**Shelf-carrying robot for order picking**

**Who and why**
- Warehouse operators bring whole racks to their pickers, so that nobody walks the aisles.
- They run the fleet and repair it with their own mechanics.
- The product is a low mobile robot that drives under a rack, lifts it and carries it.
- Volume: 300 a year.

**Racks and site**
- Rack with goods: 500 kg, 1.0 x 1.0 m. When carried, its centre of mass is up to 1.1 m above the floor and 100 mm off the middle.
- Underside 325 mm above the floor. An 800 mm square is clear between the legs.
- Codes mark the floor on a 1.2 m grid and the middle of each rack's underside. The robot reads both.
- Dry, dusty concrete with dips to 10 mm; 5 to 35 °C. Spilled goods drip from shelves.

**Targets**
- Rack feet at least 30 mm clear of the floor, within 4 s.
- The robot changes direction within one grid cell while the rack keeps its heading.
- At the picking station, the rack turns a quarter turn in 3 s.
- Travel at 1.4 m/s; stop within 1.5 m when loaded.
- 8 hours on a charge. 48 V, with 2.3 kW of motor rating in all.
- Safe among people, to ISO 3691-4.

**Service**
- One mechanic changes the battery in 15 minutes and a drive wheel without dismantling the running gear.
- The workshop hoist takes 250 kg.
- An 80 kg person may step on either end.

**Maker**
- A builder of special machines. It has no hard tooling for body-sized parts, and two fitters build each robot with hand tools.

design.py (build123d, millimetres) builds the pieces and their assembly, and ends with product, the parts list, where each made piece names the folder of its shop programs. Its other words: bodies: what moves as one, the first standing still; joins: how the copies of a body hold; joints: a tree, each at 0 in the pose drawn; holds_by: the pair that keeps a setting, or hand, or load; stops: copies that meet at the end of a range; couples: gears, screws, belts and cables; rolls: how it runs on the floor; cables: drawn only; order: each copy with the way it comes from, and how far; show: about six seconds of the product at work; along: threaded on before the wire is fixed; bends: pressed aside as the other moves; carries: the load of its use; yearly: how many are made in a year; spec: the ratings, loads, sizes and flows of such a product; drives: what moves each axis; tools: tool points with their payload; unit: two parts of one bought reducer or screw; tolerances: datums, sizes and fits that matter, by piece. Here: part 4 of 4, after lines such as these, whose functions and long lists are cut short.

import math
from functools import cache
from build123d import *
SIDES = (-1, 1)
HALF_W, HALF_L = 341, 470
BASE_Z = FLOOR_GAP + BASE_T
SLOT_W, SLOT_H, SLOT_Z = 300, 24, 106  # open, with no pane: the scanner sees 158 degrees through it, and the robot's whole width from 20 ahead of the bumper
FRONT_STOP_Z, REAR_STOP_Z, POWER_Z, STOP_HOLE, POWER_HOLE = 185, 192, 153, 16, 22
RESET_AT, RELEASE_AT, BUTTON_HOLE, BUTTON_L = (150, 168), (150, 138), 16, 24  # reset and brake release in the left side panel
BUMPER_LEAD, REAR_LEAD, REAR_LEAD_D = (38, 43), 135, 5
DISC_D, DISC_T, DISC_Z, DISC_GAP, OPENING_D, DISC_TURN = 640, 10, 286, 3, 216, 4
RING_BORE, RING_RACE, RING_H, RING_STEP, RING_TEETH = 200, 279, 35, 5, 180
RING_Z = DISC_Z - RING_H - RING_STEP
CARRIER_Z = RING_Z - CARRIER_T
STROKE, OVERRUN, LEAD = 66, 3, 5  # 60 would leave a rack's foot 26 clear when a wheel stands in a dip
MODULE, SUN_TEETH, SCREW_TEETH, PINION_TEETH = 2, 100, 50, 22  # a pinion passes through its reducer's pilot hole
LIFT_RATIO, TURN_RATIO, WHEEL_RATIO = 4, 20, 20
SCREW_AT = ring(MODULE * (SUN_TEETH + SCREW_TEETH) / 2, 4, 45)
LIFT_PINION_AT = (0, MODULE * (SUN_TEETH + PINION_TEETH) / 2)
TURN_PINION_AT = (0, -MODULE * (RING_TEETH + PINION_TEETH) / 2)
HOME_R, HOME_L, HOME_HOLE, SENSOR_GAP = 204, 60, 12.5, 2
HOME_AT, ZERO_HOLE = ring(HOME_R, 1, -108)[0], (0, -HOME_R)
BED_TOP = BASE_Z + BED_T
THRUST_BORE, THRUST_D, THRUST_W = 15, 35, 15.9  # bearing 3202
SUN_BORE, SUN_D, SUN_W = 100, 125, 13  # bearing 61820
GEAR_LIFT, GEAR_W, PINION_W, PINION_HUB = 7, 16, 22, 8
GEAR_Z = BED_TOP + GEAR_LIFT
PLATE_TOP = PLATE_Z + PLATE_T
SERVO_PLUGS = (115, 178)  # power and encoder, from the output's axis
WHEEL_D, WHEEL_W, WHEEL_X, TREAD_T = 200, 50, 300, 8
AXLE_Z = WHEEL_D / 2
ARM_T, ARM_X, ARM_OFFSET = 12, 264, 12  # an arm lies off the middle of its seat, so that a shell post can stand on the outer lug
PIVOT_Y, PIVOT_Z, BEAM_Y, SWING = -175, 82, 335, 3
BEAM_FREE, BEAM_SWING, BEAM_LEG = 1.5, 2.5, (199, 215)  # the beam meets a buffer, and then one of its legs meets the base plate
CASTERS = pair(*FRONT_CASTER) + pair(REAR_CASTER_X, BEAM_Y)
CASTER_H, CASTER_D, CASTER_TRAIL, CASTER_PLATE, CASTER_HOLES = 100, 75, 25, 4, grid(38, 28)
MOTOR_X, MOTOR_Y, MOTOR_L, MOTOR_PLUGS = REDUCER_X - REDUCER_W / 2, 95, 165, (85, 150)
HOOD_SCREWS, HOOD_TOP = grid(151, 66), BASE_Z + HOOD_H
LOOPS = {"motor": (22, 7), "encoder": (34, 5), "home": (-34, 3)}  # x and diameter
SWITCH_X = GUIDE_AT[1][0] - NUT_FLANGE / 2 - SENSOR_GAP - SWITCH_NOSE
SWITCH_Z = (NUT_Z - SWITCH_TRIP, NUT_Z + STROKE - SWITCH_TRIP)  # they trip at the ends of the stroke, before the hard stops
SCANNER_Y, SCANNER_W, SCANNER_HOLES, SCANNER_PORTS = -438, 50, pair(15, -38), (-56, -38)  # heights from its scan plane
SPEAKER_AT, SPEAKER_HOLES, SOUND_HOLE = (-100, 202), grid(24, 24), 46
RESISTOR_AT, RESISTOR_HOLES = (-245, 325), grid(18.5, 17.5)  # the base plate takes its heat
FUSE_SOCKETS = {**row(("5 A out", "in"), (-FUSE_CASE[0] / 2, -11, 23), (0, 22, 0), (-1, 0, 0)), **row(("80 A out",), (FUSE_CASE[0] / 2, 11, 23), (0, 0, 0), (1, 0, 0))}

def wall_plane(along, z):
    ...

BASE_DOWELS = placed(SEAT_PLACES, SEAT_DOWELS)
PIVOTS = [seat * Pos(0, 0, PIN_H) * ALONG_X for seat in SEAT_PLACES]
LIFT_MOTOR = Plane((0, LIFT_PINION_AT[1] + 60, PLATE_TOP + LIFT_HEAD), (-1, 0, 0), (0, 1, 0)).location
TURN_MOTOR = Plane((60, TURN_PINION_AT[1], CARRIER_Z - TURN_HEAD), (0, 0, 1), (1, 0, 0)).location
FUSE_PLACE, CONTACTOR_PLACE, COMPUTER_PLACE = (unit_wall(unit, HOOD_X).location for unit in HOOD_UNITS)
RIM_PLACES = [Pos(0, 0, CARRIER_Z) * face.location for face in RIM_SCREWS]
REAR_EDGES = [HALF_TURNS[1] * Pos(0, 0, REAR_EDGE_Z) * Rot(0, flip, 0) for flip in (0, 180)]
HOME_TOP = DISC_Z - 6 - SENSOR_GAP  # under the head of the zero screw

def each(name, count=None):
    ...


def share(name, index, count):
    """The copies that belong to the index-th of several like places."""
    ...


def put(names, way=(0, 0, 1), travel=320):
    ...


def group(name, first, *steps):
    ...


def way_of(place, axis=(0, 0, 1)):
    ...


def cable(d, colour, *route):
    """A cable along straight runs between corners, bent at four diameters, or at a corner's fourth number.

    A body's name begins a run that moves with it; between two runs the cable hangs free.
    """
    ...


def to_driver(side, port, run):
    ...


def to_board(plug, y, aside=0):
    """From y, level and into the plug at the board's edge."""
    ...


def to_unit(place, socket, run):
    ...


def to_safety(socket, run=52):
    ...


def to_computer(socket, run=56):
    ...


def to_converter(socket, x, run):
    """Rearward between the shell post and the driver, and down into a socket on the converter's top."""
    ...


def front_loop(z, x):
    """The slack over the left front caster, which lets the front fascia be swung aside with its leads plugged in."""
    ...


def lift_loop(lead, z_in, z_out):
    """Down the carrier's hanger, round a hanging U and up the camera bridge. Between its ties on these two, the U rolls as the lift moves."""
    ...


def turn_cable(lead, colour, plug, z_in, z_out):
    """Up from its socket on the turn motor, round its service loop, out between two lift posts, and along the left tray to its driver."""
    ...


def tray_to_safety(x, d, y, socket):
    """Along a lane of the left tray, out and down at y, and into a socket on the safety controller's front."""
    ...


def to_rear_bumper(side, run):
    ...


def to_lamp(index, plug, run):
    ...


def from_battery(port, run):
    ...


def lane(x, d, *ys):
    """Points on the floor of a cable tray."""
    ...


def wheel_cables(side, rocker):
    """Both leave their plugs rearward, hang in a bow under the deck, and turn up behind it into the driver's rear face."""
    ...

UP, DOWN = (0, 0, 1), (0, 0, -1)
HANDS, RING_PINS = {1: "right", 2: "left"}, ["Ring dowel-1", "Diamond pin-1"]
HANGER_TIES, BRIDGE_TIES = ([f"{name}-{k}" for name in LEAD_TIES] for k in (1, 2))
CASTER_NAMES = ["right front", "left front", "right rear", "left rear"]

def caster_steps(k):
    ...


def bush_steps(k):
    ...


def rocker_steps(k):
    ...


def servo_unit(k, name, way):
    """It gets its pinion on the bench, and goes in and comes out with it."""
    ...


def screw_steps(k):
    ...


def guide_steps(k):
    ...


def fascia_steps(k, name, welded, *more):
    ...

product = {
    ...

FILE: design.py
    "joints": [  # the travel of the five buttons lies inside those units and is left out
        *[joint for k, hand in HANDS.items() for s in [SIDES[k - 1]] for joint in (
            {"name": f"{hand} rocker", "type": "hinge", "on": "chassis", "moves": f"{hand} rocker", "at": (s * ARM_X, PIVOT_Y, PIVOT_Z), "axis": (1, 0, 0), "range": [-SWING, SWING], "holds_by": "load"},
            {"name": f"{hand} wheel", "type": "hinge", "on": f"{hand} rocker", "moves": f"{hand} wheel", "at": (s * WHEEL_X, 0, AXLE_Z), "axis": (1, 0, 0)},
            {"name": f"{hand} rotor", "type": "hinge", "on": f"{hand} rocker", "moves": f"{hand} rotor", "at": (s * MOTOR_X, MOTOR_Y + 50, AXLE_Z), "axis": (0, 1, 0)})],
        {"name": "beam", "type": "hinge", "on": "chassis", "moves": "beam", "at": (0, BEAM_Y, PIVOT_Z), "axis": (0, 1, 0), "range": [-BEAM_SWING, BEAM_SWING], "holds_by": "load"},
        *[joint for name, parent, (x, y) in zip(CASTER_NAMES, ("right rocker", "left rocker", "beam", "beam"), CASTERS) for joint in (
            {"name": f"{name} swivel", "type": "hinge", "on": parent, "moves": f"{name} fork", "at": (x, y, CASTER_H - 10), "axis": UP},
            {"name": f"{name} caster", "type": "hinge", "on": f"{name} fork", "moves": f"{name} caster", "at": (x, y + CASTER_TRAIL, CASTER_D / 2), "axis": (1, 0, 0)})],
        {"name": "lift", "type": "slide", "on": "chassis", "moves": "carrier", "at": (0, 0, CARRIER_Z), "axis": UP, "range": [-OVERRUN, STROKE + OVERRUN]},
        *[{"name": f"screw {k}", "type": "hinge", "on": "chassis", "moves": f"screw {k}", "at": (*at, BED_TOP - THRUST_W / 2), "axis": UP} for k, at in enumerate(SCREW_AT, 1)],
        {"name": "sun", "type": "hinge", "on": "chassis", "moves": "sun", "at": (0, 0, GEAR_Z + SUN_W / 2), "axis": UP},
        {"name": "lift pinion", "type": "hinge", "on": "chassis", "moves": "lift pinion", "at": (*LIFT_PINION_AT, PLATE_TOP + 20), "axis": UP},
        {"name": "lift rotor", "type": "hinge", "on": "chassis", "moves": "lift rotor", "at": tuple((LIFT_MOTOR * Pos(0, 0, 40)).position), "axis": (0, 1, 0)},
        {"name": "turntable", "type": "hinge", "on": "carrier", "moves": "turntable", "at": (0, 0, RING_Z + 20), "axis": UP},
        {"name": "turn pinion", "type": "hinge", "on": "carrier", "moves": "turn pinion", "at": (*TURN_PINION_AT, CARRIER_Z - 20), "axis": UP},
        {"name": "turn rotor", "type": "hinge", "on": "carrier", "moves": "turn rotor", "at": tuple((TURN_MOTOR * Pos(0, 0, 40)).position), "axis": (1, 0, 0)},
    ],
    "stops": [
        {"joint": "lift", "at": -OVERRUN, "between": ["Guide bush-1", "Guide collar-1"]},
        {"joint": "lift", "at": STROKE + OVERRUN, "between": ["Guide bush-1", "Lift stop-1"]},
        *[{"joint": joint, "at": at, "between": [arm, f"Buffer-{k}"]} for joint, arm, buffers in
          (("right rocker", "Rocker arm-1", (1, 2)), ("left rocker", "Rocker arm-2", (4, 3))) for at, k in zip((-SWING, SWING), buffers)],
        *[{"joint": "beam", "at": s * BEAM_SWING, "between": ["Caster beam-1", "Base plate-1"]} for s in SIDES],
    ],
    "bends": [[f"Buffer-{k}", "Caster beam-1"] for k in (5, 6)],
    "couples": [
        *[{"follows": f"{hand} rotor", "drive": f"{hand} wheel", "ratio": WHEEL_RATIO, "between": [f"Wheel motor rotor-{k}", f"Wheel output flange-{k}"], "unit": True} for k, hand in HANDS.items()],
        *[{"follows": f"screw {k}", "drive": "lift", "ratio": -360 / LEAD, "between": [f"Ball screw-{k}", f"Ball nut-{k}"], "unit": True} for k in range(1, 5)],
        {"follows": "sun", "drive": "screw 1", "ratio": -SCREW_TEETH / SUN_TEETH, "between": ["Sun gear-1", "Screw gear-1"]},
        {"follows": "lift pinion", "drive": "sun", "ratio": -SUN_TEETH / PINION_TEETH, "between": ["Pinion-1", "Sun gear-1"]},
        {"follows": "lift rotor", "drive": "lift pinion", "ratio": LIFT_RATIO, "between": ["Lift motor rotor-1", "Lift output shaft-1"], "unit": True},
        {"follows": "turn pinion", "drive": "turntable", "ratio": -RING_TEETH / PINION_TEETH, "between": ["Pinion-2", "Slewing gear ring-1"]},
        {"follows": "turn rotor", "drive": "turn pinion", "ratio": TURN_RATIO, "between": ["Turn motor rotor-1", "Turn output shaft-1"], "unit": True},
    ],
    # The wheels' speed is the drivers' limit, 1.4 m/s; their motors could give 900.
    # The lift's and the turntable's figures are what their reducers and keys bear; the drivers limit the currents to them.
    # The turn brake gives 1.5 x 20 x 180 / 22 = 245 N m at the table, which is under that peak; the lift brake holds three times the load.
    "drives": [
        *[{"joint": f"{hand} wheel", "by": [f"Wheel motor-{k}", f"Wheel motor rotor-{k}"], "rated": 43, "peak": 110, "speed": 803, "brake": True} for k, hand in HANDS.items()],
        {"joint": "lift", "by": ["Lift motor-1", "Lift motor rotor-1"], "rated": 11000, "peak": 20000, "speed": 24, "brake": True},
        {"joint": "turntable", "by": ["Turn motor-1", "Turn motor rotor-1"], "rated": 150, "peak": 300, "speed": 60, "brake": True},
    ],
    "tolerances": {  # the seats of the sun gear's thin bearing: k6 and K7, which leave its C3 clearance open
        "Sun hub": {"features": [{"at": [SUN_BORE / 2 + 0.006, 0, GEAR_LIFT + SUN_W / 2], "size": [-0.009, 0.013]}]},
        "Sun gear": {"features": [{"at": [SUN_D / 2 - 0.004, 0, SUN_W / 2], "size": [-0.02, 0.02]}]},
    },
    "tools": [{"on": "Turntable disc-1", "at": (0, 0, DISC_Z + DISC_T), "payload_kg": 500}],
    "carries": [{"on": ["Turntable pad-1"], "newtons": 4900}],
    "rolls": {"along": (0, -1, 0), "wheels": [*[[f"{hand} wheel", f"Wheel tread-{k}"] for k, hand in HANDS.items()],
                                              *[[f"{name} caster", f"Caster wheels-{k}"] for k, name in enumerate(CASTER_NAMES, 1)]]},

    # 48 V: the battery, 27 Ah, 60 A lasting and 120 A for 10 s. Fuse box (80 A slow), contactor, Servo driver-1, and on to Servo driver-2; 10 mm2, minus straight from the battery.
    # Both wheels at their peak and top speed draw 80 A, for 1 s at most; with the turntable and the 24 V rail that is 93 A. The lift runs only at rest.
    # The precharge resistor keeps the drivers' capacitors charged; the chopper of Servo driver-1 sends what a full or parted battery can't take to the brake resistor.
    # The power button switches the pack's output on and off through its BMS; its second pole tells the control board.
    # 48 V charging: the rear socket to the battery's charge port, 15 A on 2.5 mm2, switched by its BMS, so that the pins are dead away from the dock. A hand charger there also feeds a flat robot.
    # 24 V: fuse box (5 A), converter, 6.3 A. One output feeds the drivers' logic, encoders and brakes, 2.5 A, which so stay live through a stop.
    # The other feeds the control board (4 A fuse), and from it the computer, safety controller, scanner, lamps, speaker and switches.
    # 3.3 V: the control board's regulator, 0.1 A. PoE: from the computer to both cameras.
    # Wheel motors, 20 A, limited to 51 A: output 1 of the driver on their side.
    # Lift motor, 11 A, limited to 19 A: output 2 of Servo driver-1. Turn motor, the same: output 2 of Servo driver-2.
    # Each motor cable holds three phases and the brake's pair, from the driver's brake output; each encoder has a cable of its own to that driver.
    # Both stop buttons, the scanner's stop outputs and the three bumpers go to the safety controller (two channels each), and so do both wheels' encoders, passed through their drivers.
    # On a stop it opens the drivers' wired quick-stop inputs, and they ramp down at 0.9 m/s2 whatever the bus says. It watches that ramp on the encoders.
    # At standstill, after 1.8 s, or at once if the speed leaves the ramp, it takes their torque off and opens the contactor, and the brakes close. No program of the robot has a part in this.
    # After a stop button, a bumper or a fault, only the reset button starts it again, if the contactor's mirror contact is closed; after the scanner, it starts 2 s after the field is clear.
    # It chooses the scanner's field by the speed: 0.25, 0.6, 1.1 and 1.5 m long, up to 0.3, 0.8, 1.2 and 1.45 m/s.
    # The robot reverses only to dock, empty, and the controller stops it above 0.04 m/s. It then stands in 5 mm; the rear strips are 7 beyond the stop button.
    # Between the strips lies the charging mouth, which has no sensor: in reverse the drivers limit the push to 130 N.
    # The release button is held to open the wheels' brakes, so that the robot can be pushed. The controller passes it on only with the torque off, and allows no reset while it is closed.
    # To hoist the robot, four M8 eyes take the place of disc screws.
    # Both limit switches and the home switch go to inputs of the control board; the computer, the drivers and the BMS share its CAN bus.
    # The link between the drivers carries CAN, 24 V, the quick stop, both torque-off channels and the release.
    # The three leads in the lift's service loops are of drag-chain grade.
    # The cables' plugs, and the ties that hold them in the trays' and the deck's slots, are not drawn
    "cables": [
        # supply, on the right tray
        cable(6, "red", *from_battery("plus", 25), *to_unit(FUSE_PLACE, FUSE_SOCKETS["in"], 69)),
        cable(6, "red", *to_unit(FUSE_PLACE, FUSE_SOCKETS["80 A out"], 28)[::-1], (-170, -398, 205), (-170, -346, 205)),
        cable(6, "red", (-170, -294, 205), (-170, -268, 205), (-222, -268, 205), *lane(-222, 6, -200, 90), *to_driver(-1, "plus", 70)),
        cable(6, "black", *from_battery("minus", 25), (-211, -201, 211), *lane(-211, 6, -152, 90), *to_driver(-1, "minus", 70)),
        cable(6, "red", *to_driver(-1, "plus out", 36)[::-1], *to_driver(1, "plus in", 36)),
        cable(6, "black", *to_driver(-1, "minus out", 26)[::-1], *to_driver(1, "minus in", 26)),
        cable(4, "white", (RESISTOR_AT[0], RESISTOR_AT[1] + 41, BASE_Z + 12), (RESISTOR_AT[0], 390, BASE_Z + 12), (-252, 368, 100), (-252, 368, 222), *to_driver(-1, "resistor", 18)),
        cable(3, "grey", *from_battery("switch", 46), (-201, -180, 201), (-201, 166, 201), (-160, 210, 150), (-142, 260, 146), (-142, 298, 170), (-142, 388, 170),
              (-4, 416, POWER_Z), (-4, 438, POWER_Z)),
        cable(8, "orange", *from_battery("charge", 33), (-201, -193, 140), *lane(-201, 8, -160, 163), (-160, 195, 140), (-130, 260, 135), (-130, 300, 166), (-130, 372, 160),
              (-95, 428, 111), (-48, 428, 111)),
        cable(3, "red", *to_unit(FUSE_PLACE, FUSE_SOCKETS["5 A out"], 48)[::-1], (-227.5, -222, 137), *lane(-227.5, 3, -222, 60), (-227.5, 110, 216), (-268, 140, 241), *to_converter("plus in", -268, 51)),
        cable(3, "black", *from_battery("auxiliary minus", 14), (-231.5, -212, 125), *lane(-231.5, 3, -212, 150), (-260, 196, 241), *to_converter("minus in", -260, 51)),
        cable(5, "grey", *to_converter("board", -260, 59)[::-1], (-260, 176, 249), (-130, 176, 249), (-104, 176, 224), *to_board("supply", 176)),
        cable(4, "grey", *to_converter("logic", -268, 59)[::-1], (-268, 168, 249), (-190, 168, 249), *to_driver(-1, "logic", 52)),
        cable(4, "violet", *from_battery("CAN", 42), (-178, -184, 169), *lane(-178, 4, -156, 158), (-130, 158, 193), *to_board("battery", 158)),
        # motors and encoders
        *wheel_cables(-1, "right rocker"), *wheel_cables(1, "left rocker"),
        cable(7, "orange", (-42, 237, 169), (-85, 237, 169), (-115, 190, 169), *to_driver(-1, "motor 2", 30)),
        cable(5, "green", (-42, 300, 169), (-70, 300, 169), (-90, 260, 188), (-90, 198, 188), (-130, 198, 238), *to_driver(-1, "encoder 2", 22)),
        turn_cable("motor", "orange", SERVO_PLUGS[0], 222, 218),
        turn_cable("encoder", "green", SERVO_PLUGS[1], 210, 208),
        # bus, computer and sensors
        cable(4, "violet", *to_driver(-1, "CAN", 18)[::-1], *to_board("drivers", 366)),
        cable(5, "violet", *to_driver(-1, "link out", 36)[::-1], *to_driver(1, "link in", 36)),
        cable(6, "grey", *to_computer("board", 60)[::-1], (202, -235, 178), *lane(202, 6, -170, 174), (150, 174, 194), *to_board("computer", 174)),
        cable(5, "blue", *to_computer("top camera")[::-1], (240, -158, 160), (0, -158, 160), (0, -100, 212), (0, -42, 212)),
        cable(5, "blue", *to_computer("floor camera")[::-1], (240, -158, 142), (-64, -158, 142), (-64, -60, 103), (-64, 0, 103), (-42, 0, 103)),
        cable(5, "black", (33, SCANNER_Y + 12, SLOT_Z + SCANNER_PORTS[0]), (144, SCANNER_Y + 12, SLOT_Z + SCANNER_PORTS[0]), (144, -404, 196), *front_loop(196, 250), to_computer("scanner")[1]),
        cable(3, "black", (SWITCH_X - 14, 1, SWITCH_Z[0]), (55, 1, SWITCH_Z[0]), (55, 1, 212), (55, 62, 212), (-22, 110, 212), (-22, 150, 212), *to_board("lift", 190, -3)),
        cable(3, "black", (SWITCH_X - 14, 1, SWITCH_Z[1]), (61, 1, SWITCH_Z[1]), (61, 1, 212), (61, 66, 212), (-16, 114, 212), (-16, 150, 212), *to_board("lift", 190, 3)),
        cable(LOOPS["home"][1], "black", "carrier", (*HOME_AT, HOME_TOP - HOME_L), (*HOME_AT, 202), *lift_loop("home", 202, 218), (-52, -20, 218), (-52, 60, 218), (3, 110, 218), *to_board("home", 190)),
        cable(3, "black", (*SPEAKER_AT, BASE_Z + 26), (*SPEAKER_AT, 110), (-50, 202, 150), *to_board("speaker", 202)),
        # the safety controller: from the front along the left tray, from the side panel, from the rear, and to the drivers and the board
        cable(4, "yellow", (0, 38 - HALF_L, FRONT_STOP_Z), (0, -412, FRONT_STOP_Z), (100, -412, 224), *front_loop(224, 230), (230, -240, 224), *tray_to_safety(230, 4, 154, "front stop")),
        cable(4, "black", (33, SCANNER_Y + 12, SLOT_Z + SCANNER_PORTS[1]), (130, SCANNER_Y + 12, SLOT_Z + SCANNER_PORTS[1]), (130, -402, 212), *front_loop(212, 225), (225, -240, 212),
              *tray_to_safety(225, 4, 159, "scanner")),
        cable(3, "black", (BUMPER_LEAD[0], 5 - HALF_L, BUMPER_LEAD[1]), (BUMPER_LEAD[0], -453, BUMPER_LEAD[1]), (100, -450, BUMPER_LEAD[1]), (120, -408, BUMPER_LEAD[1]), (120, -404, 218),
              *front_loop(218, 220), (220, -240, 218), *tray_to_safety(220, 3, 164, "bumper")),
        cable(4, "grey", (-152, -294, 205), (-152, -262, 205), (-152, -262, HOOD_TOP + 3), (215, -262, HOOD_TOP + 3), *tray_to_safety(215, 4, 169, "contactor")),
        cable(3, "grey", (HALF_W - BUTTON_L, *RESET_AT), *to_safety("reset", 72)),
        cable(3, "grey", (HALF_W - BUTTON_L, *RELEASE_AT), (302, *RELEASE_AT), *to_safety("release", 38)),
        cable(4, "yellow", (0, HALF_L - 38, REAR_STOP_Z), (0, 408, REAR_STOP_Z), (70, 422, 140), (200, 418, 88), (255, 390, 88), *to_safety("rear stop")),
        cable(3, "black", *to_safety("rear strips")[::-1], (255, 390, 68), (170, 425, 52), *to_rear_bumper(1, 24)),
        cable(3, "black", *to_rear_bumper(-1, 14)[::-1], (-120, 449, 132), (120, 449, 132), *to_rear_bumper(1, 14)),
        cable(4, "yellow", *to_safety("drivers")[::-1], (260, 215, 238), (260, 168, 238), *to_driver(1, "safety", 52)),
        cable(4, "green", *to_driver(-1, "speed", 60)[::-1], (266, 410, 238), (304, 350, 238), (304, 320, 238), *to_safety("right speed")),
        cable(4, "green", *to_driver(1, "speed", 52)[::-1], (260, 402, 238), (292, 350, 238), *to_safety("left speed")),
        cable(4, "grey", *to_safety("board", 60)[::-1], (268, 235, 246), (268, 160, 246), (150, 160, 246), (120, 160, 218), *to_board("safety", 160)),
        # power button and lamps
        cable(4, "grey", (4, 438, POWER_Z), (4, 414, POWER_Z), (20, 390, 165), (20, 390, 204), *to_board("power button", 350)),
        cable(4, "grey", *to_lamp(1, 0, 20)[::-1], *front_loop(206, 209), (209, -240, 206), *lane(209, 4, -170, 184), (150, 184, 193), *to_board("front lamps", 184)),
        cable(4, "grey", *to_lamp(0, 0, 20)[::-1], *to_lamp(1, 1, 20)),
        cable(4, "grey", *to_lamp(2, 1, 24)[::-1], (60, 404, 202), *to_board("rear lamps", 350)),
        cable(4, "grey", *to_lamp(2, 0, 14)[::-1], *to_lamp(3, 1, 14)),
    ],
    "order": [
        {"put": ["Base plate-1"]}, put(each("Side rib", 2)), put(["Front rib-1", "Rear rib-1"]), put(["Battery connector-1", *each("Battery pin", 2)], (0, 1, 0), 50), put(each("Connector screw"), (0, 1, 0), 40),
        group("sun gear", "Sun gear-1", put(["Sun bearing inner ring-1", "Sun bearing outer ring-1"], DOWN, 40)),  # each ring is pressed by a sleeve of its own
        # The ball screws go in with their nuts at one height on a gauge block, to the nearest tooth; the carrier's slots take up the rest.
        group("lift bed", "Lift bed-1", put("Sun hub-1", UP, 60), *[put([f"Screw bearing inner ring-{k}", f"Screw bearing outer ring-{k}"], UP, 60) for k in range(1, 5)],
              put(each("Bearing cover", 4), UP, 60), put(each("Cover screw"), UP, 60), put("@sun gear", UP, 60), put(each("Plate pillar", 4), UP, 60),
              *[step for k in range(1, 5) for step in screw_steps(k)], put(each("Shaft cap", 4), DOWN, 40), put(each("Shaft screw", 4), DOWN, 40)),
        put("@lift bed"), put(each("Bed screw")), put(each("Guide rod", 2)), put(each("Guide screw"), DOWN, 50),
        put(each("Guide collar", 2)), *guide_steps(1), *guide_steps(2), put(each("Lift stop", 2)), put(each("Stop screw")),
        put(each("Seat dowel", len(BASE_DOWELS))), put(each("Pivot seat", 3)), put(each("Seat screw")), put(each("Buffer", 6)),
        *rocker_steps(1), *rocker_steps(2),
        group("beam", "Caster beam-1", put("Pivot boss-3", (0, -1, 0), 60), put(each("Beam foot", 2), DOWN, 70), *bush_steps(3), *caster_steps(3), *caster_steps(4)), put("@beam"),
        *[put(f"Pivot pin-{k}", way_of(pivot), 150) for k, pivot in enumerate(PIVOTS, 1)], put(each("Pin set screw")),
        put(each("Cable tray", 2)), put(share("Tray screw", 1, 2), (1, 0, 0), 200), put(share("Tray screw", 2, 2), (-1, 0, 0), 200),
        group("camera", "Camera bridge-1", put(["Code camera-1", "Ring light-1"], UP, 40), put(each("Camera screw"), DOWN, 130), put(BRIDGE_TIES, (0, -1, 0), 30)),
        group("limit switches", "Switch bracket-1", put(each("Lift limit switch", 2), (0, -1, 0), 30), put(each("Switch screw"), (0, -1, 0), 40)),
        group("drive plate", "Drive plate-1", put(["Code camera-2", "Ring light-2"], UP, 40), put(each("Floor camera screw"), DOWN, 40),
              put("@camera", UP, 130), put("@limit switches", UP, 160), put(each("Bracket screw"), UP, 160)),
        put("@drive plate"), put(each("Plate screw")), servo_unit(1, "Lift", DOWN), put("@lift unit"), put(each("Lift motor screw")),
        put(["Speaker-1", "Brake resistor-1"]), put(each("Speaker screw") + each("Resistor screw")), servo_unit(2, "Turn", UP),
        group("well floor", "Well floor-1", put(HANGER_TIES, (0, -1, 0), 30)),
        group("carrier", "Lift carrier-1", put(RING_PINS, UP, 40), put("@turn unit", DOWN, 70), put(each("Turn motor screw"), UP, 60), put("Camera well-1", UP, 40),
              put("@well floor", DOWN, 40), put(each("Well screw"), DOWN, 40), put("Home switch-1", UP, 70), put("Home switch nut-1", UP, 60), put("Home switch nut-2", DOWN, 60)),
        # The posts find their own places on the screws and rods: the lift is run down and up before the carrier's screws are drawn tight.
        put("@carrier"), put(each("Carrier screw")), put(["Slewing inner ring-1", "Slewing gear ring-1"]), put(each("Ring screw")),
        put("Gear guard-1"), *[put(f"Guard screw-{k}", way_of(place), 30) for k, place in enumerate(RIM_PLACES, 1)],
        put(["Charging socket-1", *each("Charging pin", 2)]), put(each("Socket screw")),
        group("hood", "Battery hood-1", put("Shell bearer-1", UP, 30), put(share("Unit stud", 1, 4), (1, 0, 0), 30), put(share("Unit stud", 2, 4), (-1, 0, 0), 30),
              put(each("Strap nut", 2), (0, 1, 0), 20), put("Shell cushion-1", UP, 30), put(["Fuse box-1", "Contactor-1"], (-1, 0, 0), 60), put("Computer-1", (1, 0, 0), 60),
              put(share("Unit nut", 1, 4), (-1, 0, 0), 70), put(share("Unit nut", 2, 4), (1, 0, 0), 70)),
        put("@hood"), put(each("Hood screw")),
        group("lid", "Board lid-1", put("Shell bearer-2", UP, 30), put("Shell cushion-2", UP, 30)),
        group("deck", "Electronics deck-1", put(each("Driver nut", 8) + each("Board spacer", 6), DOWN, 30), put(share("Unit stud", 3, 4), (1, 0, 0), 30), put(share("Unit stud", 4, 4), (-1, 0, 0), 30),
              put(each("Servo driver", 2), UP, 60), put("Control board-1", UP, 60), put(each("Board screw", 6), UP, 60), put("@lid", UP, 60), put(each("Driver screw"), UP, 100)),
        put("@deck"), put(each("Deck screw")), put("Converter-1", (-1, 0, 0), 70), put("Safety controller-1", (1, 0, 0), 70), put(share("Unit nut", 3, 4), (-1, 0, 0), 70), put(share("Unit nut", 4, 4), (1, 0, 0), 70),
        put(each("Post screw")), put(each("Shell post", 2) + each("Front shell post", 2)),
        group("side 1", "Side panel-1", put("Wheel guard-1", (-1, 0, 0), 40), put(["Brake release button-1", "Reset button-1"], (1, 0, 0), 40),
              put(["Release button nut-1", "Reset button nut-1"], (-1, 0, 0), 40)), put("@side 1"),
        group("side 2", "Side panel-2", put("Wheel guard-2", (1, 0, 0), 40)), put("@side 2"),
        *fascia_steps(2, "rear fascia", put("Mouth frame-1", (0, 1, 0), 30), put("Power button-1", (0, 1, 0), 60), put("Power button nut-1", (0, -1, 0), 60)),
        put(each("Skirt screw")[4:]), *[put(f"Rear bumper strip-{k}", way_of(place * wall_plane(REAR_LEAD, 0).location), 220) for k, place in enumerate(REAR_EDGES, 1)], put("Gutter-1"),
        group("disc", "Turntable disc-1", put("Turntable pad-1", UP, 30), put(each("Pad screw"), UP, 30), put("Zero screw-1", DOWN, 30)), put("@disc", UP, 60), put(each("Disc screw"), UP, 60),
        # The last steps, taken backward, change the battery: ten screws, with the lift down, the disc on and every plug left in.
        put("Battery-1", (0, -1, 0), 260), group("strap", "Battery strap-1", put("Battery pad-1", (0, 1, 0), 30)), put("@strap"), put(each("Strap screw"), (0, -1, 0), 80),
        *fascia_steps(1, "front fascia", put("Scanner shroud-1", (0, 1, 0), 240), put("Laser scanner-1", DOWN, 110), put(each("Scanner screw"), (0, 1, 0), 40), put("Bumper strip-1", (0, -1, 0), 220)),
        put(each("Skirt screw", 4)), put("Top shell-1"), put(each("Shell washer", 4)), put(each("Shell screw")),
    ],
    "show": [{"move": {"roll": 500}, "seconds": 1.5}, {"light": True, "move": {"lift": STROKE}, "seconds": 1.5}, {"move": {"turntable": 180}, "seconds": 2},
             {"move": {"roll": 0}, "seconds": 1.5}, {"move": {"lift": 0}, "seconds": 1.5}],
    "spec": {"grams": 190000, "size": [702, 979, 300], "volts": 48, "watts": 2300, "run_hours": 8},
}
